We run granule-spreading services for farms on wet, steep or soft ground where tractors can't go. We need an electric, heavy-lift multirotor drone that spreads dry fertiliser and seed from a hopper.

1. We expect to buy 25 a year. It is a premium product: reliability comes before price.
2. Payload is 30 kg of granules. The hopper must take at least 45 litres of light seed.
3. Ready to fly with an empty hopper, it should weigh 80 kg.
4. Fully loaded, it must hover for 0.18 h (about 11 minutes) on no more than 18 kW. Full thrust must be at least 1.5 times the loaded weight.
5. Losing any one rotor or any one battery must still allow a controlled landing with a full load.
6. Turning rotors must stay inside a 5.2 m circle. The filling mouth may be at most 1.2 m above ground, and the spreader must clear the ground by 80 mm.
7. It must be able to empty 30 kg in two minutes. Flow must be adjustable in flight, start or stop within a second, and shut off if the rotors are stopped.
8. One person must swap batteries without tools; each may weigh up to 15 kg. Our field chargers serve 24-cell lithium packs, 88.8 V nominal, at up to 66 A. Recharging may take 25 minutes.
9. It works in rain, dust and corrosive fertiliser.
10. It must stand on a 15-degree slope, and bear its full loaded weight on one corner when it lands unevenly.
11. The pilot must be able to stop the rotors from outside their reach; there must also be a stop on the machine.
12. For transport it must come apart with hand tools into pieces no longer than 2.1 m, that pass a van door 1.5 m wide and 1.4 m high.

# The design

**What it has to lift**

My weight estimate with batteries and an empty hopper is about 90 kg, so I size everything for 120 kg loaded, or 1,177 N. Eight rotors then hover at 147 N each. I give each a peak of 250 N, which makes 2,000 N in all, 1.7 times the weight.

**Eight rotors, because one may fail**

Four rotors can't hold level after a loss. Six can only just: the rotor opposite the dead one must stand still while the other four carry a quarter of the weight each, which leaves nothing for control. With eight, thrust, tilt and yaw all balance with no rotor above about 208 N, which is 83% of peak.

The motors stand on a radius of 1,830 mm and the blades reach 470 mm, so the span is 4,600 mm. Neighbouring motors are 1,401 mm apart, which leaves 461 mm between blade tips.

**One blade and a counterweight**

Two narrow blades are the usual answer. I put the blade area into one blade, 94 mm wide at its widest, because a wider chord works at a higher Reynolds number. The price is a steel counterweight of about 0.19 kg (20 mm diameter, 76 mm long) on every rotor.

A single blade also pulls off-centre. In hover, 147 N acting about 0.31 m out gives 46 N m, which would shake the arm once a turn. I cone the blade up 4.7 degrees and sweep it forward 0.9, so that its centrifugal pull cancels the moments of thrust and drag. Both grow with the square of speed, so in still air the balance holds over the speed range. In forward flight the thrust swings once a turn, and how much that shakes the arms is to be tested. Two fitted M6 bolts keep the blade in line with its weight, and shims trim the weight.

**Drives**

Hover may take 18 kW / 8 = 2.25 kW per arm. At 88% efficiency and about 3,400 rpm (356 rad/s), that is 5.6 N m. The direct-drive outrunner gives 7 N m continuously and 11 N m at peak. A gearbox would allow a smaller motor, but add wear. Two sealed 6002 bearings carry a 15 mm shaft; the lower one takes the 250 N of lift through an end washer.

**Twin-tube arms in a closed ring**

A single carbon tube of equal stiffness and wall would be about 97 mm wide and would block more downwash. I stack two 50 mm tubes with 1 mm walls, 58 mm between axes, and bond a square web between them. Where they leave their root sleeves, peak lift bends the pair with 250 N x 1.42 m = 355 N m. Over a section modulus of 6,500 mm³ that is 55 MPa. Carbon struts of 40 mm join the tips.

At the hub, each arm sits in two milled clamps 113 mm apart. The outer one holds 250 x 1,555 / 113 + 250 = 3.7 kN. The clamps stand between two 3 mm aluminium plates, which also carry heat out of the sealed hub. Folding hinges would put a joint at the highest bending moment, so the arms lift out instead.

**Hopper in the middle, batteries outside it**

The load disappears in flight, so it must hang on the centreline. Set 0.4 m off-centre, 30 kg would leave 118 N m to trim out. The two batteries therefore hang on opposite sides, on rails under the hub, and a filler tube runs up through the hub.

The hopper is 460 mm across. It holds about 68 litres to the brim, and 51 litres if the granules heap as steeply as 45 degrees. Its cone also stands at 45 degrees. A 60-degree cone needs 130 mm more: either the filler rises right to the 1.2 m limit, or the volume falls to about 39 litres.

**Metering and throwing**

A stainless gate swings 60 degrees across a 24 x 56 mm outlet. A full column of granules presses on it with about 8 N. With friction of 0.5 at 82 mm, that takes 0.3 N m, against the servo's 2 N m. The rest is for granules caught at the edge. At 150 degrees a second, the stroke takes 0.4 s.

A chute drops the granules 43 mm off the axis of a 200 mm disc, at the angle that centres the fan on the flight line. At 0.25 kg/s and 1,300 rpm (136 rad/s), throwing takes 0.25 x 136 x 0.1² = 0.34 N m; the gear motor gives 0.7.

**Power that fails safely**

Each 22 Ah pack has its own fuse, monitor, plug and latching contactor, and feeds two copper rings in the hub. One pack alone must give 18 kW / 80 V = 225 A. Its cells allow 330 A, its plug and contactor 350 A. A real monitor for 350 A is several times larger than the one drawn, and must still be fitted in. Each arm has an 80 A fuse at the rings.

Latching contactors stay closed through a reset or a loose plug. The stop button, the key and the pilot's radio relay each trip them directly. The gate's servo is fed ahead of the contactors, so it can still shut after a stop.

Power leads run in each lower arm tube, throttle leads in the upper. The potted speed controllers sit at the tips in the downwash, on plugs. Two cables run down the hopper to a sealed junction for the spreader.

**Landing gear**

Four carbon legs splay 18.5 degrees from two 60 mm cross tubes to skids 1,150 mm apart. With all 1,177 N on one leg, the 40 x 2 mm leg sees 275 N m below its socket, or 127 MPa. The cross tube sees 516 N m at its saddle, or 101 MPa.

**Making 25 a year**

Apart from the blades, no part repays a mould or die. Plates and sheet parts are laser-cut, and bent where needed. Clamps and strut sockets are milled from bar; plugs, shafts and motor bases are turned. Curved covers, the funnel and the chute are sintered nylon, whose scatter I take up with slotted holes and soft seals. The cone is spun, which needs only a mandrel. Carbon tubes, motor kits, bearings and most electronics are bought, and a propeller maker lays up the blades to my shape.

**Assembly and service**

Clamp feet, rails and cross tubes go on the lower plate first, then the electrics while the hub is open. The bonded arms are laid on dowels from above, followed by caps, walls, board and upper plate. At the tips, the lower plates and speed controllers come first, then the struts that close the ring, then the motors on their plates. Hopper, spreader, legs and batteries follow, and the blades go on last. In service, eight hatches open the hub's bays. A battery slides out once its plug is pulled and one knob undone.

**Check against the brief**

- Payload and volume: met, 30 kg and about 51 litres. Dense granules reach 30 kg at some 28 litres, so each load must be weighed. The flight controller also refuses to climb if throttle and pack voltage at lift-off together show more than 132 kg, a tenth over a full load; how closely they tell the weight near the ground is to be tested.
- Mass of 80 kg: missed by about 10 kg. Longer blades must cut the hover power, so that lighter packs will do. Blades of 600 mm would save about a fifth of it at best, or 4 of the 19 kg of cells, but longer blades and their counterweights add about 0.15 kg a rotor and the larger monitor 0.3 kg a pack, so some 8 kg must still come off elsewhere.
- Hover: 2 x 22 Ah x 88.8 V = 3.9 kWh; 83% of that at 18 kW lasts 0.18 h. This has no margin and is to be tested. Nor is it shown that 18 kW is enough: ideal rotors of this size would need 10.9 of the 15.8 kW at the shafts, and the real blades' losses must be worked out. Longer blades would fit the ring and save power, but I have not taken that step, and lighter packs would use up the saving.
- Thrust: 1.7 times loaded weight by calculation; to be tested.
- One battery lost: hover stays within the ratings of the other's cells, plug and contactor; to be tested at low charge, once the heating of its 25 mm² leads at 225 A is worked out. One rotor lost: balanced on paper, to be tested; the busiest motors need about 7.9 N m, above their continuous rating, so it must land at once.
- Span 4.6 m, filling mouth 1.07 m, spreader clearance 100 mm: met.
- Gate stroke 0.4 s, against a second: met on ratings. The servo can hold the gate part open, so flow is adjustable in flight; how finely is to be tested. Shut-off after a stop: not shown. The servo keeps its power, but the hub board must also cut its pulses when the contactors trip. Emptying in two minutes: to be tested, as is whether sticky granules slide on the 45-degree cone.
- Battery swap: about 12 kg each, no tools, but not met until the struts in front of the batteries can be taken out. Charging: 22 Ah / 66 A = 20 minutes, to be tested with the chargers' taper.
- Rain, dust and fertiliser: gaskets, O-rings and stainless screws are in place; to be tested. The hopper is bare aluminium and needs rinsing. The rotor heads and the pins in the battery carriers' bars are bare 7075, and must be anodised. Open vents in the battery cases would let in dust and spray, and damp fertiliser on live cells can start a fire. So the cases are welded, and lid, socket and screws are set in silicone. A 40 mm vent in the back of each case breathes through a membrane, and its disc bursts if a cell gives off gas. How warm the sealed cells run, and what hot gas does to the hopper 97 mm behind the vent, is to be tested.
- Slope: met for tipping; the centre of gravity lies below the arms at 935 mm and the skids reach 547 mm each way, so it tips at about 30 degrees. Whether the smooth skids grip on a wet slope is to be tested. One-corner landing: to be tested. With the load at a skid's end, the near leg takes 1,177 x 847 / 600 = 1.66 kN, which raises the stress to about 180 MPa in the leg and 140 in the cross tube, and the skid tees are sintered nylon.
- Stops: met, by radio and by button. The button is on the hub, inside the ring, so with the rotors turning only the radio stop is safe to use. Whoever helps on the ground carries a second one, which comes with the craft. It acts through the flight controller, which stops the rotors and shuts the gate while the craft stands, and ignores it in flight, so that a slip can't drop the craft. How surely the controller tells standing from flying is to be tested.
- Transport: met. An arm with its motor is about 1.84 m long with the blade turned inward, and the body is 1.28 m wide and 1.13 m high. Taking the arms out means opening the hub and undoing its leads, which is a slow job.
- Cost: not costed.

Two more points stay open. The upright rotors turn the craft in yaw only by torque differences, so yaw is slow; whether it can hold a heading in wind is to be tested. Whoever fills the hopper or swaps a battery must duck under the ring, whose struts are only 0.92 m above the ground. Three struts, before each battery and beside the hopper, must come out on quick-release pins, and the contactors must not close while one is out. The pins' play is to be tested.

**Small monitors under a low ring**

The larger monitor, the removable struts, the longer blades, the anodising of the bare 7075 parts and the cut of the gate's pulses are not in the model below yet. The monitor needs room in the battery case, and the struts need sockets that a pin can lock and switches that feel whether they are in. Release waits for all of these but the blades, for the sums and tests still open above, and for the 10 kg to come off unless the buyer accepts 90 kg.

design.py (build123d, millimetres) builds the pieces and their assembly, and ends with product, the parts list, where each made piece names the folder of its shop programs. Its other words: bodies: what moves as one, the first standing still; joins: how the copies of a body hold; joints: a tree, each at 0 in the pose drawn; holds_by: the pair that keeps a setting, or hand, or load; cables: drawn only; order: each copy with the way it comes from, and how far; show: about six seconds of the product at work; carries: the load of its use; yearly: how many are made in a year; spec: the ratings, loads, sizes and flows of such a product; drives: what moves each axis; tools: tool points with their payload; balances: it walks, flies, swims or balances. Part 1 of 4:

FILE: design.py
"""Heavy-lift spreading octocopter: eight twin-tube arms in a ring, one-bladed rotors, two packs, a hopper and a disc spreader."""

import math

from build123d import *


# ---------------------------------------------------------------- frame
ARM_COUNT = 8
ARM_STEP = 360 / ARM_COUNT
ARM_Z = 935  # middle of the arms above the floor
MOTOR_RADIUS = 1830
BLADE_RADIUS = 470
BLADE_ANGLES = (285, 168, 245, 240, 257, 140, 308, 145)  # where each blade points, from +x
GLUE_GAP = 0.2  # on the diameter

ARM_D, ARM_WALL = 50, 1
TUBE_RISE = 29  # each of an arm's two tubes, from the arm's middle
ARM_START, ARM_END = 310, 1692
TUBE_D = 40  # struts, legs and skids
STRUT_WALL, LEG_WALL = 1, 2
STRUT_LENGTH = 1208  # 2 short of each socket's lip, so that the ring is set before its epoxy cures
WEB, WEB_WALL, WEB_LENGTH = 2 * TUBE_RISE - ARM_D, 0.5, 1280  # the square tube that bonds an arm's two tubes into one beam

SLEEVE_D, SLEEVE_START, SLEEVE_LENGTH = 53, 145, 265
COLLAR_D, COLLAR_LENGTH = 57, 14
SLEEVE_TUBE = (58, 49)  # stock tube; its bore stays as the arm tube's stop
DOWEL_D, DOWEL_LENGTH, SEAT_DOWEL, DOWEL_SEAT, PIN_HOLE = 6, 12, 8, 5.98, 6.2

CLAMP_RADII = (162, 275)
CLAMP_WIDTH, CLAMP_THICK, CLAMP_GAP = 82, 14, 0.2  # the gap shuts before the bolts can crush a sleeve
CLAMP_BOLT = 34  # from the arm's middle

HUB_HALF = 62  # half of the room between the plates
HUB_PLATE = 3
HUB_CORNER = (286, 44)  # along and across each arm
HUB_FLOOR = ARM_Z - HUB_HALF - HUB_PLATE
HUB_BORE, HUB_OPENING = 124, 276
WALL_RADIUS, WALL_THICK, WALL_WIDTH = 264, 3, 129
WALL_TAB, WALL_TAB_AT = 16, 35
COVER_SCREW_RADIUS, COVER_SLOT = 148, 4.4  # radial slots take up the scatter of the sintered cover's shrinkage
HATCH_WINDOW, HATCH_CORNERS = ((175, 33), (254, 66)), ((169, 42), (261, 80))  # along and across each bay between two arms
HATCH_HOLES = ((185, 42.5), (245, 67.5))

# Closed-cell foam and two O-rings shut the hub against dust and water, and a membrane vent lets it breathe
HUB_GASKET, GASKET_ROOM = 1.5, 1  # squeezed by a third
WALL_SEAL, WALL_SEAL_RIM = (133, 126, 3), 8
BUNG_D, BUNG_THICK, BUNG_START = 52, 5, SLEEVE_START + 2
TUBE_RING, RING_GROOVE, TUBE_WAY = (119, 4), (63.2, 4.8), 61  # the O-ring, its groove's radius and width, and the radius that the filler tube passes
RING_Z = (5, 45)  # in the bus carrier's foot and in the cover's neck
VENT_AT = 245
HATCH_Z = HUB_HALF + HUB_PLATE + GASKET_ROOM
HATCH_TOP = HATCH_Z + HUB_PLATE

# ---------------------------------------------------------------- tip node, about the motor's axis
NODE_HALF = 31
MOTOR_PLATE, NODE_PLATE = 4, 3
PLUG_SPIGOT, PLUG_FLAT_FROM, PLUG_LENGTH = 45, 30, 60
PLUG_NOSE_D, PLUG_CHANNEL = 36, 14
PLUG_FLAT = NODE_HALF - TUBE_RISE
PLUG_SCREW = (46, 12)  # from the tube's end, and across
PLUG_X = ARM_END - MOTOR_RADIUS
STRUT_ANGLE = 90 + ARM_STEP / 2
SOCKET_START, SOCKET_LENGTH, SOCKET_D, SOCKET_BOSS = 92, 40, 52, 20
SOCKET_LIP, SOCKET_LIP_D = 2, 36
POST_D, POST_WALL = 10, 2
ESC_X, ESC_SIZE, ESC_SCREW = -31, (48, 84, 28), 30
PHASE_X, PHASE_D, PHASE_HOLE, PHASE_WAY = -49, 4, 16, 12  # the phase plugs pass the grommet one by one
POWER_SOCKET_Z, PHASE_SOCKETS, PHASE_SOCKET_Z, SIGNAL_SOCKET = 5.5, (-13, -4, 5), 14, (-12, 13)  # on the speed controller
CONTACT, PLUG_GRIP, PHASE_PLUG, SIGNAL_PLUG = 8, 12, (5.5, 7.5), (6, 9)  # lengths in and out of a socket, and diameters likewise

# ---------------------------------------------------------------- motor and rotor, from the motor plate up
MOTOR_D = 140
MOTOR_HOLES = 60  # four M5 on this circle
BASE_D, BASE_FLANGE, BASE_PILOT = 74, 8, 40
BEARING_BORE, BEARING_D, BEARING_WIDTH = 15, 32, 9  # 6002
BEARING_Z = (6, 63)
BASE_TOP = BEARING_Z[1] + BEARING_WIDTH
STATOR_Z, STATOR_STACK, STATOR_BORE, STATOR_D = 42, 15, 38, 127
SLOTS, POLES, AIR_GAP, MAGNET = 36, 42, 0.5, 3
CAN_Z, CAN_BORE, CAN_RIBS = (20, 78), 134, 14
BELL_UNDER, BELL_TOP, HEAD_Z = 82, 86, 88
BELL_WINDOWS = 6
ROTOR_PILOT, ROTOR_HOLES = 10, 30  # four M4 on this circle
SHAFT_FLANGE_D, SHAFT_FLANGE = 40, 6
WAVE_WASHER, END_WASHER, WASHER_D = 1, 3, 20
HEAD_ENDS, HEAD_WIDTH, HEAD_NECK, HEAD_HEIGHT = (-70, 72), 36, 26, 26
FORK_START, FORK_GAP, BLADE_Z, ROOT_THICK = 30, 8, 16, 7.95
BLADE_BOLTS, BLADE_GRIP = ((46, 0), (64, 0)), 15.5  # two fitted bolts hold the blade in line with its weight, with both shear planes in their shanks
WEIGHT_D, WEIGHT_LENGTH, WEIGHT_STUD = 20, 76, 18
TRIM_D, TRIM, TRIM_THREAD = 18, 3.1, 18  # 0 to 6 of shims on the weight's end match it to a blade that is up to 3 g off, in steps of 26 g mm
TOMMY_AT, TOMMY_HOLE = 10, 4
# The blade is coned up and swept forward. Summed along its length, its pull cancels the moment of its thrust and its drag.
PRECONE, SWEEP = 4.7, 0.9
BLADE_ROWS = (  # radius, chord, pitch angle, thickness
    (76, 24, 0, 7), (105, 34, 10, 9), (150, 66, 21, 9), (210, 94, 19, 8.5), (280, 86, 14, 7),
    (350, 68, 11, 5.5), (420, 46, 9, 3.5), (455, 29, 8, 2.5), (BLADE_RADIUS, 14, 8, 1.5))

# ---------------------------------------------------------------- electrics in the hub, from the arms' middle
BUS_BORE, BUS_D, BUS_THICK = 154, 194, 2
BUS_Z = (-43, -27)  # undersides of the minus and the plus ring
BUS_POST_RADIUS, BUS_POST_D = 70.5, 9
LUG_RADIUS, LUG_SIDE, BUS_TAB = 116, 11, 14  # an arm's two lugs, along and across it
ARM_LUG, FEED_LUG, TAP_LUG = (5.3, 10, 1.2, 7, 20), (6.4, 14, 2.5, 11, 26), (6.4, 11, 1, 8, 30)  # hole, the palm's width and thickness, barrel, reach
FUSE_SPAN, FUSE_BLADE, FUSE_POST_D = 30, 1, 13
BOARD_Z, BOARD_BORE, BOARD_D, BOARD_THICK, BOARD_HOLE = 20, 130, 220, 1.6, 3.2
SOCKET_Z = BOARD_Z + 5
BOARD_SOCKETS = {"spreader": -7, "stop": 9, "receiver": 45, "pack A": 79, "coil A": 90, "supply A": 100, "radio": 129, "cut": 141,
                 "autopilot": 166, "throttle": 180.5, "key": 194.5, "pack B": 259, "coil B": 270, "supply B": 280}
PLUS_LEAD, MINUS_LEAD, DATA_LEAD = -8, 14, -12  # across the bay
PACK_LEAD_D, DATA_LEAD_D, ARM_LEAD_D, SIGNAL_LEAD_D = 9, 4, 5, 4
GROMMET_HOLE, DATA_HOLE = 14, 10
CONTACTOR_AT, CONTACTOR_SIZE, TERMINAL, TERMINAL_THREAD, FEED_WIDTH = (206, PLUS_LEAD), (60, 36, HUB_HALF + BUS_Z[1]), 14, 12, 16
CONVERTER_AT, CONVERTER_SIZE = 215, (40, 50, 18)
SUPPLY_AT, SUPPLY_SIZE = 212, (40, 64, 25)
RADIO_AT, RADIO_SIZE = 200, (36, 50, 18)
EAR, EAR_THICK = 5, 3  # the screw's distance from a potted unit's case, and its ear
TRAY_AT, TRAY_SIZE, DAMPER_AT, DAMPER = 218, (64, 64, 3), (26, 26), 10  # 165 g on gel: 21 Hz upright and 11 sideways, under the rotors' 45 to 73
AUTOPILOT_SIZE = (50, 44, 22)
SWITCH_AT, ANTENNA_AT, PANEL_HOLE = (215, 12), (232, 30), 16.2
DOWN_LEAD = (250, 12)  # where the spreader's two cables leave the hub
GLAND_HOLE, TAPPING_PILOT = 12.2, 2.3  # for an M12 gland and a 2.9 screw

# ---------------------------------------------------------------- landing gear
SKID_Z, SKID_Y, SKID_LENGTH = 24, 575, 1094
LEG_X, LEG_ANGLE, LEG_LENGTH, LEG_TOP = 300, 18.5, 820, 10
CROSS_Z, CROSS_D, CROSS_WALL, CROSS_LENGTH = 834, 60, 2, 528
KNEE_Y = SKID_Y - (CROSS_Z - SKID_Z) * math.tan(math.radians(LEG_ANGLE))
LEG_AXIS = (CROSS_Z - SKID_Z) / math.cos(math.radians(LEG_ANGLE))
KNEE_D, KNEE_BORE, KNEE_OUT, KNEE_SPIGOT = 64, 52, 44, 60
KNEE_IN = KNEE_Y - CROSS_LENGTH / 2
SHANK_D, LEG_HOLE, LEG_GRIP = 46, 8.2, KNEE_D - 1  # the leg socket's seat in the knee; the plain shank of its bolt is a shear pin, whose nut is only snugged
SADDLE_D, SADDLE_THICK, SADDLE_TAIL, SADDLE_SCREW_X = 72, 14, (160, 20), 175
SADDLE_LAND = 23  # under the cross tube's axis, for the head of the saddle's bolt
TEE_D, TEE_LENGTH, TEE_HEIGHT = 48, 80, 62
TEE_DRAIN = 5  # passes under the leg's end, and is kept free of epoxy: it lets out what runs in at the leg's open top

# The rails and the saddles are screwed to the feet of the root clamps, and stay on when the arms come off.
RAIL_X = CLAMP_RADII[1] * math.sin(math.radians(ARM_STEP / 2)) + CLAMP_BOLT * math.cos(math.radians(ARM_STEP / 2))
OUTER_BOLT = CLAMP_RADII[1] * math.cos(math.radians(ARM_STEP / 2)) - CLAMP_BOLT * math.sin(math.radians(ARM_STEP / 2))
INNER_BOLT = CLAMP_RADII[0] * math.sin(math.radians(ARM_STEP / 2)) + CLAMP_BOLT * math.cos(math.radians(ARM_STEP / 2))

# ---------------------------------------------------------------- batteries, from the foot of the case's front
RAIL, RAIL_WALL, RAIL_LENGTH = 30, 2, 1180
PACK_Y, PACK_Z = 620, 600
RAIL_TOP = HUB_FLOOR - PACK_Z
CARRIER_HALF = RAIL_X - RAIL / 2
CARRIER_THICK, CARRIER_DEPTH, CARRIER_FOOT = 2, 290, -22
YOKE_Z, YOKE_FLANGE, YOKE_ARCH = 250, 30, ((65, 285), (22, 332))
CARRIER_COLUMNS, CARRIER_ROWS, CARRIER_HOLE = (-268, -234, -150, -116, -82, -48), range(36, 220, 34), 28
RIVET_Y, RIVET_Z, RIVET_HOLE = (-270, -200, -50), 258, 4.1
RUNNER_Y, RUNNER_SIZE, RUNNER_LIP, RUNNER_PLAY = -148, (14, 280, 3), 12, 0.75
RUNNER_SCREWS, RUNNER_SCREW_Z = (-108, 0, 108), -7
GUIDE_WIDTH, GUIDE_Z, GUIDE_HOOK, GUIDE_STOP, GUIDE_SCREWS = 12, (249.5, 266), 246, -78, (-250, -160, -72)
BAR_D, BAR_Y, BAR_PIN_D, BAR_PIN_LENGTH, STUD_LENGTH = 16, (-18, -235), 12, 58, 14
BAR_Z = -RUNNER_SIZE[2] - BAR_D / 2
CASE_WIDTH, CASE_DEPTH, CASE_HEIGHT, CASE_THICK, CASE_FLANGE = 232, 285, 236, 1.5, 16
LID_SCREW, LID_LIP, HANDLE_SIZE = (106, 100), 9, (228, 20, 3)
PACK_VENT_Z, PACK_VENT_HOLE, PACK_VENT_D = CASE_HEIGHT - 45, 40, 52  # in the case's back, above its foam pad
FRONT_WIDTH, FRONT_THICK, FRONT_FLANGE, EAVES, GABLE = 252, 2, 30, 315, 402
KNOB_Z, KNOB_D = (158, 356), 46
PAD_SIZE, PAD_ROOM = (180, 120, 20), 19  # firm closed-cell foam, which bears the cells' weight 15 times over within 2
STACK_SIZE = (CASE_WIDTH - 2 * CASE_THICK - 2 * PAD_ROOM, CASE_DEPTH - CASE_THICK - 2 * PAD_ROOM, CASE_HEIGHT - CASE_THICK - 3 * PAD_ROOM)
UNIT_Y, TOP_PAD_Y = -47, -178  # under the lid
MONITOR_X, MONITOR_SIZE, FUSE_X, FUSE_SIZE, UNIT_SCREW = -5, (60, 56, 14), -70, (40, 30, 14), 14
PLUG_AT, PLUG_SIZE, PLUG_POLE, PLUG_CONTACT, PLUG_SCREWS = (70, UNIT_Y), (46, 21, 40), 10, 20, ((0, -17.5), (0, 17.5))

# ---------------------------------------------------------------- hopper and spreader
HOPPER_D, DRUM_THICK, HOPPER_TOP, TOP_THICK = 460, 1, 830, 1.5  # filled through its middle, the heap holds 50 litres
CONE_Z, CONE_HEIGHT, CONE_FLAT, CONE_THICK = 315, 190, 52, 1.2
RIB_ANGLES, RIB_SIZE, RIB_START = (60, 180, 300), (225, 7, 3), 64
FILLER_D, FILLER_WALL, FILLER_TOP, FILLER_HOLE, CAP_D = 120, 2, 1070, 104, 170
BAYONET_DEPTH, BAYONET_WIDTH, BAYONET_LEG, BAYONET_PIN, CAP_TURN = 12, 8, 20, 6, 19
MOUTH_D, MOUTH_LENGTH, RING_LEAD, LEAD_ROUND = 118, 17, 15, 4  # the O-rings clear the bayonet's slots, and ride up a rounded lead-in of 15 degrees (ISO 3601-2)
CAP_PLAY, CAP_SEAL, CAP_SEAL_ROOM = 1, 5, 3.5  # soft foam is the bayonet's spring
BAIL_D, BAIL_HALF, BAIL_HEIGHT, BAIL_BEND = 3, 54, 215, 20
LUG_Y, LUG_SIZE, LUG_THICK, HANGER_Y, HANGER_HOLE = 176, (22, 28), 3, 159, 8.4
NECK_D, NECK_WALL, NECK_LENGTH = 94, 2, 21
FLANGE_D, FLANGE_THICK, FLANGE_BORE, FLANGE_HOLES = 144, 3, 86, 122
GASKET, FLANGE_GAP = 1.5, 1.2  # squeezed by a fifth
FLOOR_Z, HOOD_THICK, DECK_Z = 100, 2, 207
FLOOR_BACK, FLOOR_HALF, FLOOR_CENTRE = -40, 118, 70
HOOD_HALF, HOOD_SLOPE, HOOD_SPAN = 55, 60, (-37, 37)
DECK_ENDS, DECK_HALF = (-96, 112), 48
GUIDE_THICK, GATE_THICK, GATE_COVER, GATE_PLAY, WIPER = 2, 1, 3, 0.2, 1
GATE_X, GATE_RADIUS, GATE_HALF, GATE_SWING, GATE_SCREW = -66, 100, 23, 60, 7
OUTLET_X, OUTLET = 16, (24, 56)
BACK_SCREWS, CHUTE_SCREWS = ((-87, -32), (-87, 32)), ((68, -38), (68, 38))
DROP_RADIUS, DROP_ANGLE, DROP_SIZE, DROP_Z = 43, 130, (26, 46), 135  # granules that leave the chute here are thrown by the clockwise disc in a fan about +x
SERVO_EARS, SERVO_OFFSET = ((-6, 17), (6, -37)), -10
DISC_X, DISC_Z, DISC_D, DISC_THICK = 78, 108, 200, 1.5
VANES, VANE_SIZE, VANE_THICK, VANE_START = 4, (70, 12, 20), 1, 26
DISC_HUB_D, DISC_HUB_HEIGHT, DISC_SHAFT, DISC_SHAFT_END, DISC_SCREW_Z = 20, 26, 8, 10, 19
DISC_MOTOR_D, DISC_MOTOR_LENGTH, DISC_MOTOR_SCREW = 52, 62, 17
SENSOR_Z, SENSOR_HOLE, JUNCTION_X = 48, 12.5, 98
SENSOR_Y, SENSOR_LENGTH = 39.5, 34  # its face reads the granules through the funnel's wall, which stays over 1.5 thick
FEED_Z = DECK_Z + GUIDE_THICK + GATE_COVER
NECK_Z = CONE_Z - NECK_LENGTH
FEED_TOP = NECK_Z - 2 * FLANGE_THICK - FLANGE_GAP

PITCH = {3: 0.5, 4: 0.7, 5: 0.8, 6: 1, 8: 1.25, 10: 1.5}  # metric coarse
CLEAR = {3: 3.4, 4: 4.5, 5: 5.5, 6: 6.6, 8: 8.4}
CLINCH = {4: (5.4, 7.9, 2), 5: (6.4, 8.7, 2), 6: (8.7, 11, 4)}  # shank, body, height
WASHER_M6 = (12, 6.4, 1.6)
UP, DOWN = (Align.CENTER, Align.CENTER, Align.MIN), (Align.CENTER, Align.CENTER, Align.MAX)
CUT = Mode.SUBTRACT


# ================================================================ sketches and features
def polar(radius, angle, about=(0, 0)):
    return about[0] + radius * math.cos(math.radians(angle)), about[1] + radius * math.sin(math.radians(angle))


def swung(point, angle):
    """A point of the plan, turned about the origin."""
    return polar(point[1], angle + 90, polar(point[0], angle))


def circle_of(diameter, count, start=0):
    return [polar(diameter / 2, start + 360 * k / count) for k in range(count)]


def mirrored(*corners):
    """The corners of one half, then those across the x axis."""
    return [*corners, *[(x, -y, *r) for x, y, *r in corners[::-1] if y]]


def outline(*corners):
    """A sketch through corners (x, y), or (x, y, radius) where they are rounded."""
    with BuildSketch() as sketch:
        Polygon(*[corner[:2] for corner in corners], align=None)
        for x, y, *radius in corners:
            if radius:
                fillet(sketch.vertices().sort_by_distance((x, y, 0))[0], *radius)
    return sketch.sketch


def section(outside, inside=()):
    """Half the section of a round piece, from its outside and its bore: both (radius, z) with z rising."""
    return Plane.XZ * outline(*outside, *(inside or ((0, outside[0][1]), (0, outside[-1][1])))[::-1])


def angle_section(along, up, thick):
    """Sheet bent square, at a radius of its thickness; the outer corner is the origin."""
    return outline((0, 0, 2 * thick), (along, 0), (along, thick), (thick, thick, thick), (thick, up), (0, up))


def channel_section(half, depth, thick):
    """Sheet bent to a U that opens toward -y; the middle of its back is the origin."""
    side = ((half, 0, 2 * thick), (half, -depth), (half - thick, -depth), (half - thick, -thick, thick))
    return outline(*side, *[(-x, *rest) for x, *rest in side[::-1]])


def tap_depth(d, depth):
    """How deep the drill goes under a blind thread."""
    return depth + 3 * PITCH[d]


def tapped(d, depth):
    """A blind thread down from the origin, with the drilled hole and its point under it."""
    core, deep = (d - PITCH[d]) / 2, tap_depth(d, depth)
    with BuildPart() as hole:
        revolve(Plane.XZ * outline((0, 0), (d / 2, 0), (d / 2, -depth), (core, -depth), (core, -deep), (0, -deep - 0.6 * core)), Axis.Z)
    return hole.part


def make_tube(d, wall, length):
    with BuildPart() as tube:
        with BuildSketch():
            Circle(d / 2)
            Circle(d / 2 - wall, mode=CUT)
        extrude(amount=length)
    return tube.part


def make_ring(d, bore, thick, holes=(), hole_d=0):
    with BuildPart() as ring:
        with BuildSketch():
            Circle(d / 2)
            Circle(bore / 2, mode=CUT)
            if holes:
                with Locations(*holes):
                    Circle(hole_d / 2, mode=CUT)
        extrude(amount=thick)
    return ring.part


# ================================================================ standard parts
def make_cap_screw(d, length, grip=0):
    """Over its grip, a fitted bolt's shank is ground 0.02 under size."""
    head, key = {3: (5.5, 2.5), 4: (7, 3), 5: (8.5, 4), 6: (10, 5), 8: (13, 6)}[d]
    with BuildPart() as screw:
        with Locations((0, 0, -grip)):
            Cylinder(d / 2, length - grip, align=DOWN)
        if grip:
            Cylinder(d / 2 - 0.01, grip, align=DOWN)
        Cylinder(head / 2, d, align=UP)
        with BuildSketch(Plane.XY.offset(d)):
            RegularPolygon(key / 2, 6, major_radius=False)
        extrude(amount=-0.55 * d, mode=CUT)
    return screw.part


def make_button_screw(d, length):
    head, key = {3: (5.7, 2), 4: (7.6, 2.5), 5: (9.5, 3), 6: (10.5, 4)}[d]
    with BuildPart() as screw:
        revolve(section(((d / 2, -length), (d / 2, 0), (head / 2, 0), (head / 2, 0.1 * d), (0.4 * head, 0.35 * d), (0.22 * head, 0.55 * d))), Axis.Z)
        with BuildSketch(Plane.XY.offset(0.55 * d)):
            RegularPolygon(key / 2, 6, major_radius=False)
        extrude(amount=-0.35 * d, mode=CUT)
    return screw.part


def make_tapping_screw(length):
    with BuildPart() as screw:
        revolve(section(((0.3, -length), (1.45, 2.3 - length), (1.45, 0), (2.75, 0), (2.75, 1.4), (1.8, 2.4))), Axis.Z)
    return screw.part


def make_nut(d, flats, height, collar=0):
    with BuildPart() as nut:
        with BuildSketch():
            RegularPolygon(flats / 2, 6, major_radius=False)
        extrude(amount=height)
        if collar:
            Cylinder(0.46 * flats, height + collar, align=UP)
        Hole(d / 2)
    return nut.part


def make_clinch_nut(d):
    shank, body, height = CLINCH[d]
    with BuildPart() as nut:
        Cylinder(body / 2, height, align=UP)
        Cylinder(shank / 2, 0.9, align=DOWN)
        Hole(d / 2)
    return nut.part


def make_insert(d):
    with BuildPart() as insert:
        Cylinder((d + 1) / 2, 8, align=DOWN)
        Hole(d / 2)
    return insert.part


def make_rod(d, length, align=UP):
    with BuildPart() as rod:
        Cylinder(d / 2, length, align=align)
    return rod.part


def make_rivet():
    with BuildPart() as rivet:
        revolve(section(((1.2, -6.4), (2.8, -5.4), (3.5, -4), (2, -4), (2, 0), (3.5, 0), (2.8, 1.4), (1.2, 2.4))), Axis.Z)
    return rivet.part


def make_grommet(hole, bore, panel):
    lip = hole / 2 + 1.2
    with BuildPart() as grommet:
        revolve(section(((lip - 1, -2), (lip, 0), (hole / 2, 0), (hole / 2, panel), (lip, panel), (lip - 1, panel + 2)), ((bore / 2, -2), (bore / 2, panel + 2))), Axis.Z)
    return grommet.part


def make_gland():
    """An M12 cable gland."""
    with BuildPart() as gland:
        revolve(section(((6, -8), (6, 5.5), (8.35, 5.5), (8.35, 16), (7.9, 17.2), (6, 22))), Axis.Z)
        with BuildSketch():
            RegularPolygon(15 / 2, 6, major_radius=False)
        extrude(amount=3.5)
        Hole(6.5 / 2)
    return gland.part


def make_vent():
    """An M12 membrane vent."""
    with BuildPart() as vent:
        revolve(section(((6, -10), (6, 0), (8, 0), (8, 7, 2))), Axis.Z)
        with BuildSketch():
            RegularPolygon(17 / 2, 6, major_radius=False)
        extrude(amount=3.5)
    return vent.part


def make_o_ring(bore, cord):
    with BuildPart() as ring:
        Torus((bore + cord) / 2, cord / 2)
    return ring.part


def make_knob(d, height, stud=0, thread=0):
    """A round knob with an M6 stud, or an M6 thread in its foot."""
    with BuildPart() as knob:
        revolve(section(((7, 0), (7, height / 4), (d / 2, height / 3, height / 6), (d / 2, height, height / 2.5))), Axis.Z)
        if stud:
            Cylinder(6 / 2, stud, align=DOWN)
        if thread:
            Cylinder(6 / 2, thread, align=UP, mode=CUT)
    return knob.part


def make_cable_lug(hole, palm, thick, barrel, reach):
    """Its palm lies on z = 0, and its barrel points along x."""
    with BuildPart() as lug:
        with BuildSketch():
            with Locations((palm / 4, 0)):
                SlotOverall(1.5 * palm, palm)
            Circle(hole / 2, mode=CUT)
        extrude(amount=thick)
        with BuildSketch(Plane.YZ.offset(0.75 * palm)), Locations((0, barrel / 2)):
            Circle(barrel / 2 - 0.2)
        extrude(amount=reach - 0.75 * palm)
    return lug.part


def make_round_plug(contact, grip):
    with BuildPart() as plug:
        revolve(section(((contact / 2 - 0.5, -CONTACT), (contact / 2, 0.5 - CONTACT), (contact / 2, 0), (grip / 2, 0), (grip / 2, PLUG_GRIP))), Axis.Z)
    return plug.part


# ================================================================ arms and hub
SLEEVE_STOP = ARM_START - SLEEVE_START
SLEEVE_OUTSIDE = ((SLEEVE_D / 2 - 0.5, 0), (SLEEVE_D / 2, 0.8), (SLEEVE_D / 2, SLEEVE_LENGTH - COLLAR_LENGTH - 2), (COLLAR_D / 2, SLEEVE_LENGTH - COLLAR_LENGTH),
                  (COLLAR_D / 2, SLEEVE_LENGTH - 1), (COLLAR_D / 2 - 1, SLEEVE_LENGTH))
SLEEVE_INSIDE = ((SLEEVE_TUBE[1] / 2 + 0.5, 0), (SLEEVE_TUBE[1] / 2, 0.5), (SLEEVE_TUBE[1] / 2, SLEEVE_STOP),
                 ((ARM_D + GLUE_GAP) / 2, SLEEVE_STOP), ((ARM_D + GLUE_GAP) / 2, SLEEVE_LENGTH - 1), (ARM_D / 2 + 0.7, SLEEVE_LENGTH))


def make_root_sleeve():
    with BuildPart() as sleeve:
        revolve(section(SLEEVE_OUTSIDE, SLEEVE_INSIDE), Axis.Z)
        with BuildSketch(Plane.YZ), Locations(*[(0, r - SLEEVE_START) for r in CLAMP_RADII]):  # for the clamps' dowels
            Circle(PIN_HOLE / 2)
        extrude(amount=SLEEVE_D, both=True, mode=CUT)
    return sleeve.part


def make_bung(holes, lead):  # pushed into a sleeve, and tight round its leads
    with BuildPart() as bung:
        with BuildSketch():
            Circle(BUNG_D / 2)
            with Locations(*holes):
                Circle(lead / 2, mode=CUT)
        extrude(amount=BUNG_THICK)
    return bung.part


ARM_LEADS = ((LUG_SIDE, BUS_Z[1] + BUS_THICK + FUSE_BLADE + ARM_LUG[3] / 2), (-LUG_SIDE, BUS_Z[0] + BUS_THICK + ARM_LUG[3] / 2))  # plus and minus


def make_power_bung():
    return make_bung([(y, z + TUBE_RISE) for y, z in ARM_LEADS], ARM_LEAD_D)


def make_signal_bung():
    return make_bung([(0, 0)], SIGNAL_LEAD_D)


def make_arm_web():
    with BuildPart() as web:
        with BuildSketch():
            Rectangle(WEB, WEB)
            Rectangle(WEB - 2 * WEB_WALL, WEB - 2 * WEB_WALL, mode=CUT)
        extrude(amount=WEB_LENGTH)
    return web.part


def clamp_sketch(low, high):
    """A slice of the root clamp between two heights, with the seats of both sleeves."""
    with BuildSketch() as sketch:
        with Locations((0, (low + high) / 2)):
            RectangleRounded(CLAMP_WIDTH, high - low, 2)
        with Locations((0, TUBE_RISE), (0, -TUBE_RISE)):
            Circle(SLEEVE_D / 2, mode=CUT)
    return sketch.sketch


def make_clamp_cap(hole=CLEAR[6]):
    """Its dowel places it on the sleeve."""
    with BuildPart() as cap:
        extrude(clamp_sketch(TUBE_RISE + CLAMP_GAP / 2, HUB_HALF), CLAMP_THICK)
        with Locations(Plane.XZ), Locations((-CLAMP_BOLT, CLAMP_THICK / 2), (CLAMP_BOLT, CLAMP_THICK / 2)):
            Hole(hole / 2)
        with Locations(Plane.XZ * Pos(0, CLAMP_THICK / 2)):
            Hole(DOWEL_SEAT / 2)
    return cap.part


def make_clamp_foot():  # tapped right through: it is screwed to the lower plate from below, and takes the clamp's bolts from above
    return make_clamp_cap(6)


def make_clamp_middle():
    with BuildPart() as middle:
        extrude(clamp_sketch(CLAMP_GAP / 2 - TUBE_RISE, TUBE_RISE - CLAMP_GAP / 2), CLAMP_THICK)
        with Locations(Plane.XZ), Locations((-CLAMP_BOLT, CLAMP_THICK / 2), (CLAMP_BOLT, CLAMP_THICK / 2)):
            Hole(CLEAR[6] / 2)
        with Locations(Plane.XZ * Pos(0, CLAMP_THICK / 2)):
            Hole(DOWEL_SEAT / 2)
    return middle.part


ARM_ANGLES = [ARM_STEP * (k + 0.5) for k in range(ARM_COUNT)]
CLAMP_BOLTS = [swung((r, side * CLAMP_BOLT), angle) for angle in ARM_ANGLES for r in CLAMP_RADII for side in (-1, 1)]
SADDLE_SCREWS = [(x, y) for x in (SADDLE_SCREW_X, -SADDLE_SCREW_X) for y in (RAIL_X, -RAIL_X)]
HOPPER_SCREWS = [(side * RAIL_X, side * y) for side in (1, -1) for y in (-HANGER_Y, HANGER_Y)]
# The bays between the arms are named by their angle.
BAYS = [ARM_STEP * k for k in range(ARM_COUNT)]
PACK_BAYS, SUPPLY_BAY, MAST_BAY, RADIO_BAY, PILOT_BAY, EMPTY_BAYS = (90, 270), 0, 45, 135, 180, (225, 315)
CONTACTOR_SCREWS = [swung((CONTACTOR_AT[0], CONTACTOR_AT[1] + side * (CONTACTOR_SIZE[1] / 2 + EAR)), bay) for bay in PACK_BAYS for side in (-1, 1)]
CONVERTER_SCREWS = mirrored((CONVERTER_AT, CONVERTER_SIZE[1] / 2 + EAR))
SUPPLY_SCREWS = [swung((SUPPLY_AT, side * (SUPPLY_SIZE[1] / 2 + EAR)), SUPPLY_BAY) for side in (-1, 1)]
RADIO_SCREWS = mirrored((RADIO_AT, RADIO_SIZE[1] / 2 + EAR))
DAMPERS = [swung((TRAY_AT + a * DAMPER_AT[0], b * DAMPER_AT[1]), PILOT_BAY) for a in (-1, 1) for b in (-1, 1)]
COVER_SCREWS = circle_of(2 * COVER_SCREW_RADIUS, ARM_COUNT)
BOARD_POSTS = circle_of(2 * BUS_POST_RADIUS, 4, ARM_STEP / 2)
HATCH_SCREWS = [swung(hole, bay) for bay in BAYS for hole in mirrored(*HATCH_HOLES)]
ANTENNAS = mirrored(ANTENNA_AT)
DOWN_LEADS = [(DOWN_LEAD[0], side * DOWN_LEAD[1]) for side in (-1, 1)]
VENT = polar(VENT_AT, EMPTY_BAYS[1])
LOWER_THREADS = CONTACTOR_SCREWS + SUPPLY_SCREWS + DAMPERS  # M3
UPPER_THREADS = HATCH_SCREWS + COVER_SCREWS  # M3


def hub_sketch(opening):
    """What both hub plates share. They are aluminium, and carry the heat of the sealed hub out into the downwash."""
    with BuildSketch() as sketch:
        add(outline(*[(*swung((HUB_CORNER[0], side * HUB_CORNER[1]), angle), 20) for angle in ARM_ANGLES for side in (-1, 1)]))
        Circle(opening / 2, mode=CUT)
        with Locations(*CLAMP_BOLTS):
            Circle(CLEAR[6] / 2, mode=CUT)
        with PolarLocations(WALL_RADIUS + WALL_THICK / 2, ARM_COUNT), Locations((0, -WALL_TAB_AT), (0, WALL_TAB_AT)):
            Rectangle(WALL_THICK + 0.3, WALL_TAB + 0.4, mode=CUT)
    return sketch.sketch


def make_lower_plate():
    with BuildPart() as plate:
        extrude(hub_sketch(HUB_BORE), HUB_PLATE)
        for places, d in ((LOWER_THREADS, 3), (BOARD_POSTS, CLEAR[3]), (SADDLE_SCREWS, CLEAR[6]), (HOPPER_SCREWS, HANGER_HOLE), ([*DOWN_LEADS, VENT], GLAND_HOLE)):
            with Locations(*places):
                Hole(d / 2)
    return plate.part


def hatch_outline(corners, radius):
    return outline(*mirrored(*[(*corner, radius) for corner in corners[::-1]]))


def make_upper_plate():
    with BuildPart() as plate:
        with BuildSketch():
            add(hub_sketch(HUB_OPENING))
            with PolarLocations(0, ARM_COUNT):
                add(hatch_outline(HATCH_WINDOW, 10), mode=CUT)
        extrude(amount=HUB_PLATE)
        with Locations(*UPPER_THREADS):
            Hole(3 / 2)
    return plate.part


def make_plain_hatch(holes=(), hole_d=0):  # what lies in a bay comes out through its hatch
    with BuildPart() as hatch:
        with BuildSketch():
            add(hatch_outline(HATCH_CORNERS, 8))
            with Locations(*mirrored(*HATCH_HOLES)):
                Circle(CLEAR[3] / 2, mode=CUT)
            if holes:
                with Locations(*holes):
                    Circle(hole_d / 2, mode=CUT)
        extrude(amount=HUB_PLATE)
    return hatch.part


def make_switch_hatch():
    return make_plain_hatch([SWITCH_AT], PANEL_HOLE)


def make_antenna_hatch():
    with BuildPart() as hatch:
        add(make_plain_hatch(ANTENNAS, 6))
        with Locations(*RADIO_SCREWS):
            Hole(3 / 2)
    return hatch.part


def make_converter_hatch():
    return make_plain_hatch(CONVERTER_SCREWS, 3)


def make_hatch_gasket():
    with BuildPart() as gasket:
        with BuildSketch():
            add(hatch_outline(HATCH_CORNERS, 8))
            add(hatch_outline(HATCH_WINDOW, 10), mode=CUT)
            with Locations(*mirrored(*HATCH_HOLES)):
                Circle(CLEAR[3] / 2, mode=CUT)
        extrude(amount=HUB_GASKET)
    return gasket.part


def wall_sketch():
    with BuildSketch() as sketch:
        Rectangle(WALL_WIDTH, 2 * HUB_HALF - 0.8)
        with Locations((-WALL_TAB_AT, 0), (WALL_TAB_AT, 0)):
            Rectangle(WALL_TAB, 2 * (HUB_HALF + HUB_PLATE) - 0.8)
    return sketch.sketch


def make_hub_wall():
    with BuildPart() as wall:
        extrude(wall_sketch(), WALL_THICK)
    return wall.part


WALL_LEADS = ((MINUS_LEAD, BUS_Z[0] + BUS_THICK + FEED_LUG[3] / 2), (PLUS_LEAD, BUS_Z[1] + FEED_LUG[3] / 2))  # in line with their lugs


def make_lead_wall():
    with BuildPart() as wall:
        extrude(wall_sketch(), WALL_THICK)
        for places, d in ((WALL_LEADS, GROMMET_HOLE), ([(DATA_LEAD, SOCKET_Z)], DATA_HOLE)):
            with Locations(*places):
                Hole(d / 2)
    return wall.part


def make_wall_seal():  # stuck behind a wall, it stands out all round and presses on both plates and two clamps
    width, height, thick = WALL_SEAL
    with BuildPart() as seal:
        with BuildSketch():
            Rectangle(width, height)
            RectangleRounded(width - 2 * WALL_SEAL_RIM, height - 2 * WALL_SEAL_RIM, 4, mode=CUT)
        extrude(amount=thick)
    return seal.part


def ring_groove(z):
    """Down the bore that the filler tube passes, round an O-ring's groove."""
    radius, width = RING_GROOVE
    return (TUBE_WAY, z + width / 2), (radius, z + width / 2), (radius, z - width / 2), (TUBE_WAY, z - width / 2)


COVER_FOOT = (HUB_OPENING / 2 + 2, HUB_OPENING / 2 + 16)


def make_hub_cover():
    (foot, rim), neck, z = COVER_FOOT, TUBE_WAY + 4.5, RING_Z[1]
    with BuildPart() as cover:
        revolve(Plane.XZ * outline((foot, 0), (rim, 0), (rim, EAR_THICK), (foot + 2, EAR_THICK), (foot - 2, 26, 22), (neck, z - 3, 5), (neck, z + 5), (TUBE_WAY, z + 5),
                                   *ring_groove(z), (TUBE_WAY, z - 4), (TUBE_WAY + 1, z - 5), (foot - 3.7, 24.3, 20)), Axis.Z)
        with BuildSketch(), PolarLocations(COVER_SCREW_RADIUS, len(COVER_SCREWS)):
            SlotOverall(COVER_SLOT, CLEAR[3])
        extrude(amount=EAR_THICK, mode=CUT)
    return cover.part


def make_cover_gasket():
    return make_ring(2 * COVER_FOOT[1], 2 * COVER_FOOT[0], HUB_GASKET, COVER_SCREWS, CLEAR[3])


# ================================================================ tip nodes
PLUG_SEAT = (ARM_D - 2 * ARM_WALL - GLUE_GAP) / 2
PLUG_OUTSIDE = ((PLUG_SEAT - 0.6, -PLUG_SPIGOT), (PLUG_SEAT, 1 - PLUG_SPIGOT), (PLUG_SEAT, 0), (ARM_D / 2, 0), (ARM_D / 2, 8),
                (PLUG_NOSE_D / 2, PLUG_FLAT_FROM - 2), (PLUG_NOSE_D / 2, PLUG_LENGTH - 1), (PLUG_NOSE_D / 2 - 1, PLUG_LENGTH))
PLUG_INSIDE = ((22, -PLUG_SPIGOT), (22, 6), (16, 21), (16, 23), (PLUG_CHANNEL / 2 + 1, 23), (PLUG_CHANNEL / 2, 24),
               (PLUG_CHANNEL / 2, PLUG_LENGTH - 1), (PLUG_CHANNEL / 2 + 1, PLUG_LENGTH))
PLUG_SCREWS_AT = [(PLUG_X + PLUG_SCREW[0], side * PLUG_SCREW[1]) for side in (-1, 1)]
SOCKET_SCREWS = [polar(SOCKET_START + SOCKET_LENGTH / 2, side * STRUT_ANGLE) for side in (-1, 1)]
POSTS = [(0, side * MOTOR_HOLES / 2) for side in (-1, 1)]
ESC_SCREWS = [(ESC_X, side * ESC_SCREW) for side in (-1, 1)]


def make_arm_plug():
    with BuildPart() as plug:
        revolve(section(PLUG_OUTSIDE, PLUG_INSIDE), Axis.Z)
        with Locations((PLUG_FLAT, 0, PLUG_FLAT_FROM)):
            Box(ARM_D, ARM_D, PLUG_LENGTH, align=(Align.MIN, Align.CENTER, Align.MIN), mode=CUT)
        with Locations(Plane.YZ), Locations((-PLUG_SCREW[1], PLUG_SCREW[0]), (PLUG_SCREW[1], PLUG_SCREW[0])):
            Hole(5 / 2)
    return plug.part


def socket_sketch():
    with BuildSketch() as sketch:
        Circle(SOCKET_D / 2)
        Rectangle(SOCKET_BOSS, 2 * NODE_HALF)
        fillet([v for v in sketch.vertices() if abs(v.X) < SOCKET_BOSS and abs(v.Y) < NODE_HALF - 1], 9)
    return sketch.sketch


def make_strut_socket():
    with BuildPart() as socket:
        extrude(socket_sketch(), SOCKET_LENGTH)
        Hole(SOCKET_LIP_D / 2)
        with Locations((0, 0, SOCKET_LIP)):
            Cylinder((TUBE_D + GLUE_GAP) / 2, SOCKET_LENGTH, align=UP, mode=CUT)
        with Locations((0, 0, SOCKET_LENGTH - 0.5)):
            Cone((TUBE_D + GLUE_GAP) / 2, (TUBE_D + GLUE_GAP) / 2 + 0.5, 0.5, align=UP, mode=CUT)
        with Locations(Plane.XZ * Pos(0, SOCKET_LENGTH / 2)):
            Hole(6 / 2)
    return socket.part


def node_sketch(*nose):
    """What both plates of a node share: a tail for the arm and a wing for each strut."""
    tail, tip = PLUG_X + PLUG_FLAT_FROM + 0.5, SOCKET_START + SOCKET_LENGTH
    with BuildSketch() as sketch:
        add(outline(*mirrored(*nose, (*swung((tip, -20), STRUT_ANGLE), 14), (*swung((tip, 20), STRUT_ANGLE), 14), (-62, 42, 40), (tail + 22, 21, 20), (tail, 21, 4))))
        for places, d in ((PLUG_SCREWS_AT + POSTS, CLEAR[5]), (SOCKET_SCREWS, CLEAR[6])):
            with Locations(*places):
                Circle(d / 2, mode=CUT)
        with Locations((-34, -64), (-34, 64)):
            Circle(12, mode=CUT)
    return sketch.sketch


def make_node_post():
    return make_tube(POST_D, POST_WALL, 2 * NODE_HALF)


def make_motor_plate():
    with BuildPart() as plate:
        with BuildSketch():
            add(node_sketch((40, 26, 30), (2, 48, 30)))
            Circle((BASE_PILOT + 0.3) / 2, mode=CUT)
            with Locations(*circle_of(MOTOR_HOLES, 2)):
                Circle(CLEAR[5] / 2, mode=CUT)
            with Locations((PHASE_X, 0)):
                Circle(PHASE_HOLE / 2, mode=CUT)
        extrude(amount=MOTOR_PLATE)
    return plate.part


def make_node_plate():
    with BuildPart() as plate:
        with BuildSketch():
            add(node_sketch((11, 42, 30)))
            with Locations(*ESC_SCREWS):
                Circle(CLEAR[3] / 2, mode=CUT)
            with Locations((-32, 0)):
                SlotOverall(58, 36, mode=CUT)
        extrude(amount=NODE_PLATE)
    return plate.part


def connector_sketch(less=0):
    """An XT90 shell, keyed by two cut corners."""
    return outline(*mirrored((11 - less, 2.5 - less / 2), (8.5 - less / 2, 5 - less), (less - 11, 5 - less)))


def make_arm_connector():  # the keyed plug at the tip of an arm's power leads, whose lugs pass the arm plug's channel
    with BuildPart() as plug:
        extrude(connector_sketch(), PLUG_GRIP, dir=(0, 0, 1))
        extrude(connector_sketch(1), CONTACT, dir=(0, 0, -1))
    return plug.part


POWER_SOCKET = Pos(-ESC_SIZE[0] / 2, 0, POWER_SOCKET_Z) * Rot(0, -90, 0) * Rot(0, 0, 90)
PHASE_PLACES = [Pos(ESC_SIZE[0] / 2, y, PHASE_SOCKET_Z) * Rot(0, 90, 0) for y in PHASE_SOCKETS]
SIGNAL_PLACE = Pos(*SIGNAL_SOCKET, ESC_SIZE[2])


def make_speed_controller():
    length, width, height = ESC_SIZE
    with BuildPart() as unit:
        with BuildSketch():
            RectangleRounded(length, width, 4)
        extrude(amount=height)
        with Locations((0, -29, height), (0, 29, height)), GridLocations(0, 6, 1, 4):
            Box(length, 3.5, 9, align=DOWN, mode=CUT)
        with Locations((0, -ESC_SCREW), (0, ESC_SCREW)):
            Cylinder(3 / 2, 7, align=UP, mode=CUT)
        with Locations(POWER_SOCKET):
            add(make_arm_connector(), mode=CUT)
        for places, (d, _) in ((PHASE_PLACES, PHASE_PLUG), ([SIGNAL_PLACE], SIGNAL_PLUG)):
            with Locations(*places):
                Cylinder(d / 2, CONTACT + 0.5, align=DOWN, mode=CUT)
    return unit.part


# ================================================================ motors and rotors
BASE_OUTSIDE = ((BASE_PILOT / 2 - 0.5, -3), (BASE_PILOT / 2, -2.5), (BASE_PILOT / 2, 0), (BASE_D / 2 - 0.5, 0), (BASE_D / 2, 0.5), (BASE_D / 2, BASE_FLANGE - 0.5),
                (BASE_D / 2 - 0.5, BASE_FLANGE), (21, BASE_FLANGE, 2), (21, STATOR_Z), (STATOR_BORE / 2 - 0.03, STATOR_Z), (STATOR_BORE / 2 - 0.03, BASE_TOP - 1), (STATOR_BORE / 2 - 0.6, BASE_TOP))
BASE_SEAT = BEARING_D / 2 - 0.014  # P7, for bearings with C3 play: the aluminium grips to 90 C, and retaining compound holds the rings to 175 C
BASE_INSIDE = ((BASE_SEAT + 0.5, -3), (BASE_SEAT, -2), (BASE_SEAT, BEARING_Z[0] + BEARING_WIDTH), (14.5, BEARING_Z[0] + BEARING_WIDTH),
               (14.5, BEARING_Z[1]), (BASE_SEAT, BEARING_Z[1]), (BASE_SEAT, BASE_TOP - 0.6), (BASE_SEAT + 0.4, BASE_TOP))


def make_motor_base():
    with BuildPart() as base:
        revolve(section(BASE_OUTSIDE, BASE_INSIDE), Axis.Z)
        with Locations(*circle_of(MOTOR_HOLES, 4)):
            Hole(5 / 2)
    return base.part


def make_motor_guard():
    top, r = CAN_Z[0] - 1.5, MOTOR_D / 2
    with BuildPart() as guard:
        revolve(section(((r - 9, 0), (r - 2, top - 5), (r - 2, top)), ((r - 11.5, 0), (r - 4, top - 4.5), (r - 4, top))), Axis.Z)
        with PolarLocations(r - 6, CAN_RIBS), Locations((0, 0, 4)):
            Box(16, 17, 8, align=UP, mode=CUT)
        with BuildSketch():
            Circle(BASE_D / 2 + 2.5)
            with PolarLocations(r / 2 - 5, 6, 30):
                Rectangle(r - 10, 5)
            Circle(BASE_D / 2 + GLUE_GAP, mode=CUT)
        extrude(amount=3.5)
        add(make_tube(BASE_D + 5, 2.5 - GLUE_GAP, BASE_FLANGE))
    return guard.part


def make_stator():
    r = STATOR_D / 2
    with BuildPart() as stator:
        with BuildSketch():
            Circle(r)
            Circle(r - 2, mode=CUT)
            with PolarLocations(r - 1, SLOTS, 180 / SLOTS):
                Rectangle(4, 2.4, mode=CUT)
            with PolarLocations(r - 9, SLOTS):
                Rectangle(16, 4)
            Circle(r - 15.5)
            Circle(r - 20, mode=CUT)
            with PolarLocations(r / 2, 6, 30):
                Rectangle(28, 4)
            Circle(STATOR_BORE / 2 + 3)
            Circle(STATOR_BORE / 2, mode=CUT)
        extrude(amount=STATOR_STACK)
        with BuildSketch(*[Rot(0, 0, 360 * k / SLOTS) * Location(Plane.YZ.offset(r - 14.5)) for k in range(SLOTS)]):
            with Locations((0, STATOR_STACK / 2)):
                SlotOverall(STATOR_STACK + 12, 7.6, rotation=90)
        extrude(amount=12)
    return stator.part


def make_magnet_ring():
    with BuildPart() as ring:
        with BuildSketch():
            Circle(MOTOR_D / 2)
            with PolarLocations(MOTOR_D / 2, CAN_RIBS):
                Rectangle(2.6, 9, mode=CUT)
            Circle(CAN_BORE / 2, mode=CUT)
        extrude(amount=CAN_Z[1] - CAN_Z[0])
        with BuildSketch(Plane.XY.offset(STATOR_Z - CAN_Z[0] - 1)):
            with PolarLocations(STATOR_D / 2 + AIR_GAP + MAGNET / 2 + 0.1, POLES):
                Rectangle(MAGNET + 0.2, 8)
        extrude(amount=STATOR_STACK + 2)
    return ring.part


BELL_OUTSIDE = ((CAN_BORE / 2 - 0.5, CAN_Z[1] - 4), (CAN_BORE / 2 - 0.03, CAN_Z[1] - 3.5), (CAN_BORE / 2 - 0.03, CAN_Z[1]), (MOTOR_D / 2 - 1, CAN_Z[1]),
                (MOTOR_D / 2 - 1, BELL_TOP, 6), (23, BELL_TOP), (21, HEAD_Z))
BELL_INSIDE = ((CAN_BORE / 2 - 2.5, CAN_Z[1] - 4), (CAN_BORE / 2 - 2.5, BELL_UNDER, 2), (ROTOR_PILOT / 2, BELL_UNDER), (ROTOR_PILOT / 2, HEAD_Z))
ROTOR_SCREWS = circle_of(ROTOR_HOLES, 4, 45)


def bell_window():
    return outline(*mirrored((59, 25, 7), (27, 8, 5)))


def make_bell_cap():
    with BuildPart() as cap:
        revolve(section(BELL_OUTSIDE, BELL_INSIDE), Axis.Z)
        with BuildSketch(Plane.XY.offset(BELL_UNDER)):
            with PolarLocations(0, BELL_WINDOWS):
                add(bell_window())
        extrude(amount=HEAD_Z - BELL_UNDER, mode=CUT)
        with Locations(*ROTOR_SCREWS):
            Hole(CLEAR[4] / 2)
    return cap.part


SHAFT_SEAT = BEARING_BORE / 2 - 0.011  # f6: the inner rings slide until the wave washer has preloaded them, and are bonded there
SHAFT_OUTSIDE = ((SHAFT_SEAT - 0.4, BEARING_Z[0]), (SHAFT_SEAT, BEARING_Z[0] + 0.7), (SHAFT_SEAT, BASE_TOP + WAVE_WASHER), (WASHER_D / 2, BASE_TOP + WAVE_WASHER),
                 (WASHER_D / 2, BELL_UNDER - SHAFT_FLANGE, 1), (SHAFT_FLANGE_D / 2, BELL_UNDER - SHAFT_FLANGE), (SHAFT_FLANGE_D / 2, BELL_UNDER),
                 (ROTOR_PILOT / 2 - 0.015, BELL_UNDER), (ROTOR_PILOT / 2 - 0.015, HEAD_Z + 7.5), (ROTOR_PILOT / 2 - 0.5, HEAD_Z + 8))
SHAFT_THREAD = 11


def make_rotor_shaft():
    with BuildPart() as shaft:
        revolve(section(SHAFT_OUTSIDE), Axis.Z)
        with Locations(*ROTOR_SCREWS):
            Hole(4 / 2)
        with Locations(Pos(0, 0, BEARING_Z[0]) * Rot(180, 0, 0)):
            add(tapped(6, SHAFT_THREAD), mode=CUT)
    return shaft.part


def make_wave_washer():
    return make_ring(WASHER_D, BEARING_BORE + 0.3, WAVE_WASHER)


def make_end_washer():
    return make_ring(WASHER_D, CLEAR[6], END_WASHER)


def head_sketch():
    back, front = HEAD_ENDS
    return outline(*mirrored((front, HEAD_NECK / 2, 6), (36, HEAD_NECK / 2, 20), (18, HEAD_WIDTH / 2, 14), (-18, HEAD_WIDTH / 2, 14), (-36, HEAD_NECK / 2, 20), (back, HEAD_NECK / 2, 2)))

def make_rotor_head():
    with BuildPart() as head:
        extrude(head_sketch(), HEAD_HEIGHT)
        with Locations((FORK_START, 0, BLADE_Z)):
            Box(HEAD_ENDS[1], HEAD_WIDTH, FORK_GAP, align=(Align.MIN, Align.CENTER, Align.CENTER), mode=CUT)
        Hole(ROTOR_PILOT / 2)
        with Locations(*ROTOR_SCREWS):
            Hole(CLEAR[4] / 2)
        with Locations(*BLADE_BOLTS):  # reamed over the bolts' grip, and tapped under it
            Hole(6 / 2)
        with Locations(Pos(HEAD_ENDS[0], 0, BLADE_Z) * Rot(0, -90, 0)):
            add(tapped(10, WEIGHT_STUD + 2), mode=CUT)
    return head.part


def stud(d, length):
    """A threaded end under a shoulder at z = 0, with its lead and its relief."""
    root, relief = d / 2 - 0.75 * PITCH[d], 2 * PITCH[d]
    return (root, -length), (d / 2, d / 2 - root - length), (d / 2, -relief), (root, -relief), (root, 0)


WEIGHT_OUTSIDE = (*stud(10, WEIGHT_STUD), (WEIGHT_D / 2 - 0.5, 0), (WEIGHT_D / 2, 0.5), (WEIGHT_D / 2, WEIGHT_LENGTH - 1), (WEIGHT_D / 2 - 1, WEIGHT_LENGTH))


def make_counterweight():
    with BuildPart() as weight:
        revolve(section(WEIGHT_OUTSIDE), Axis.Z)
        with Locations(Plane.YZ * Pos(0, TOMMY_AT)):  # for a tommy bar
            Hole(TOMMY_HOLE / 2)
        with Locations((0, 0, WEIGHT_LENGTH)):
            add(tapped(6, TRIM_THREAD), mode=CUT)
    return weight.part


def aerofoil(radius, chord, pitch, thick):
    """A cambered section across the blade; its leading edge lies toward +y."""
    def skin(along, side):
        camber = 0.16 * max(chord - 24, 0) * along * (1 - along)
        half = 1.3 * thick * math.sqrt(along) * (1 - along) + along / 4
        return swung((chord * (0.4 - along), camber + side * half), pitch)

    stations = (0.04, 0.15, 0.35, 0.65, 1)
    lead, rise = ((radius - BLADE_ROWS[0][0]) * math.tan(math.radians(angle)) for angle in (SWEEP, PRECONE))
    with BuildSketch(Plane.YZ.offset(radius) * Pos(0.1 * BLADE_ROWS[0][1] + lead, rise)) as sketch:
        with BuildLine():
            Spline(*[skin(along, 1) for along in stations[::-1]], skin(0, 0), *[skin(along, -1) for along in stations])
            Line(skin(1, -1), skin(1, 1))
        make_face()
    return sketch.sketch


def make_left_blade():
    """Turns anticlockwise, seen from above. Its root is faced with glass and ground, and its two holes are bushed."""
    with BuildPart() as root:
        extrude(outline(*mirrored((BLADE_ROWS[0][0] + 4, HEAD_NECK / 2 + 1), (FORK_START + 1, HEAD_NECK / 2 + 1, 6))), ROOT_THICK / 2, both=True)
        chamfer(root.edges().filter_by(Plane.XY).filter_by_position(Axis.X, 0, BLADE_ROWS[0][0]), 0.6)
        with Locations(*BLADE_BOLTS):
            Hole(6 / 2)
    with BuildPart() as blade:
        loft([aerofoil(*row) for row in BLADE_ROWS])
        add(root.part)
    return blade.part


def make_right_blade():
    return mirror(make_left_blade(), Plane.XZ)


# ================================================================ electrics in the hub
FUSE_POSTS = [swung((LUG_RADIUS, LUG_SIDE), angle) for angle in ARM_ANGLES]
PLUS_NUTS = [*[swung((LUG_RADIUS - FUSE_SPAN, LUG_SIDE), angle) for angle in ARM_ANGLES], polar((BUS_BORE + BUS_D) / 4, SUPPLY_BAY)]
MINUS_NUTS = [swung((LUG_RADIUS, -LUG_SIDE), angle) for angle in ARM_ANGLES]
FEED_NUTS = [swung((LUG_RADIUS, MINUS_LEAD), angle) for angle in PACK_BAYS]


def make_bus_carrier():
    """Bedded on silicone. It seals round the filler tube, and its outer posts carry the arms' fuses."""
    wall, z, fuse_top = HUB_BORE / 2 + 2.5, RING_Z[0], HUB_HALF + BUS_Z[1] + BUS_THICK
    with BuildPart() as carrier:
        revolve(Plane.XZ * outline((HUB_BORE / 2, 0), (BUS_BORE / 2 - 1, 0), (BUS_BORE / 2 - 1, 3), (wall + 1.5, 3), (wall + 1.5, z + 5), (wall, z + 7), (wall, HUB_HALF + BOARD_Z),
                                   (HUB_BORE / 2, HUB_HALF + BOARD_Z), (HUB_BORE / 2, z + 7), (TUBE_WAY, z + 5), *ring_groove(z), (TUBE_WAY, 1)), Axis.Z)
        for start, top in ((0, BUS_Z[0]), (ARM_STEP, BUS_Z[1]), (ARM_STEP / 2, BOARD_Z)):
            with PolarLocations(BUS_POST_RADIUS, 4, start):
                Cylinder(BUS_POST_D / 2, HUB_HALF + top, align=UP)
                Box(BUS_POST_RADIUS - wall + 0.5, 3, HUB_HALF + top, align=(Align.MAX, Align.CENTER, Align.MIN))
                with Locations((0, 0, HUB_HALF + top)):
                    Cylinder(TAPPING_PILOT / 2, 10, align=DOWN, mode=CUT)
        with PolarLocations(0, ARM_COUNT, ARM_ANGLES[0]), Locations((LUG_RADIUS, LUG_SIDE)):
            Cylinder(FUSE_POST_D / 2, fuse_top, align=UP)
            Box(LUG_RADIUS - wall, 6, 10, align=(Align.MAX, Align.CENTER, Align.MIN))
            with Locations((0, 0, fuse_top)):
                Cylinder(6 / 2, 9.5, align=DOWN, mode=CUT)
        with Locations(*BOARD_POSTS):
            Cylinder(TAPPING_PILOT / 2, 10, align=UP, mode=CUT)
    return carrier.part


def bus_sketch(start):
    """A ring with four ears for the carrier's posts."""
    with BuildSketch() as sketch:
        Circle(BUS_D / 2)
        Circle(BUS_BORE / 2, mode=CUT)
        with PolarLocations(BUS_POST_RADIUS + 4, 4, start):
            RectangleRounded(18, 12, 3)
        with PolarLocations(BUS_POST_RADIUS, 4, start):
            Circle(CLEAR[3] / 2, mode=CUT)
    return sketch.sketch


def make_bus_ring():
    """The minus ring, with a tab for each arm's lug and each pack's."""
    with BuildPart() as ring:
        with BuildSketch():
            add(bus_sketch(0))
            with PolarLocations(0, ARM_COUNT, ARM_ANGLES[0]), Locations((LUG_RADIUS + 8, -LUG_SIDE)):
                RectangleRounded(40, BUS_TAB, 3, align=(Align.MAX, Align.CENTER))
            with PolarLocations(0, len(PACK_BAYS), PACK_BAYS[0]), Locations((LUG_RADIUS + 10, MINUS_LEAD - 10)):
                RectangleRounded(40, 28, 3, align=(Align.MAX, Align.MIN))
            for places, d in ((MINUS_NUTS, 5), (FEED_NUTS, 6)):
                with Locations(*places):
                    Circle(CLINCH[d][0] / 2, mode=CUT)
        extrude(amount=BUS_THICK)
    return ring.part


def make_plus_ring():
    """Its two bars are sleeved in shrink tube, and end on the contactors."""
    terminal = CONTACTOR_AT[0] - TERMINAL
    with BuildPart() as ring:
        with BuildSketch():
            add(bus_sketch(ARM_STEP))
            with PolarLocations(0, len(PACK_BAYS), PACK_BAYS[0]):
                with Locations((terminal + FEED_WIDTH / 2 + 1, PLUS_LEAD)):
                    RectangleRounded(terminal - BUS_BORE / 2, FEED_WIDTH, 3, align=(Align.MAX, Align.CENTER))
                with Locations((terminal, PLUS_LEAD)):
                    Circle(CLEAR[6] / 2, mode=CUT)
            with Locations(*PLUS_NUTS):
                Circle(CLINCH[5][0] / 2, mode=CUT)
        extrude(amount=BUS_THICK)
    return ring.part
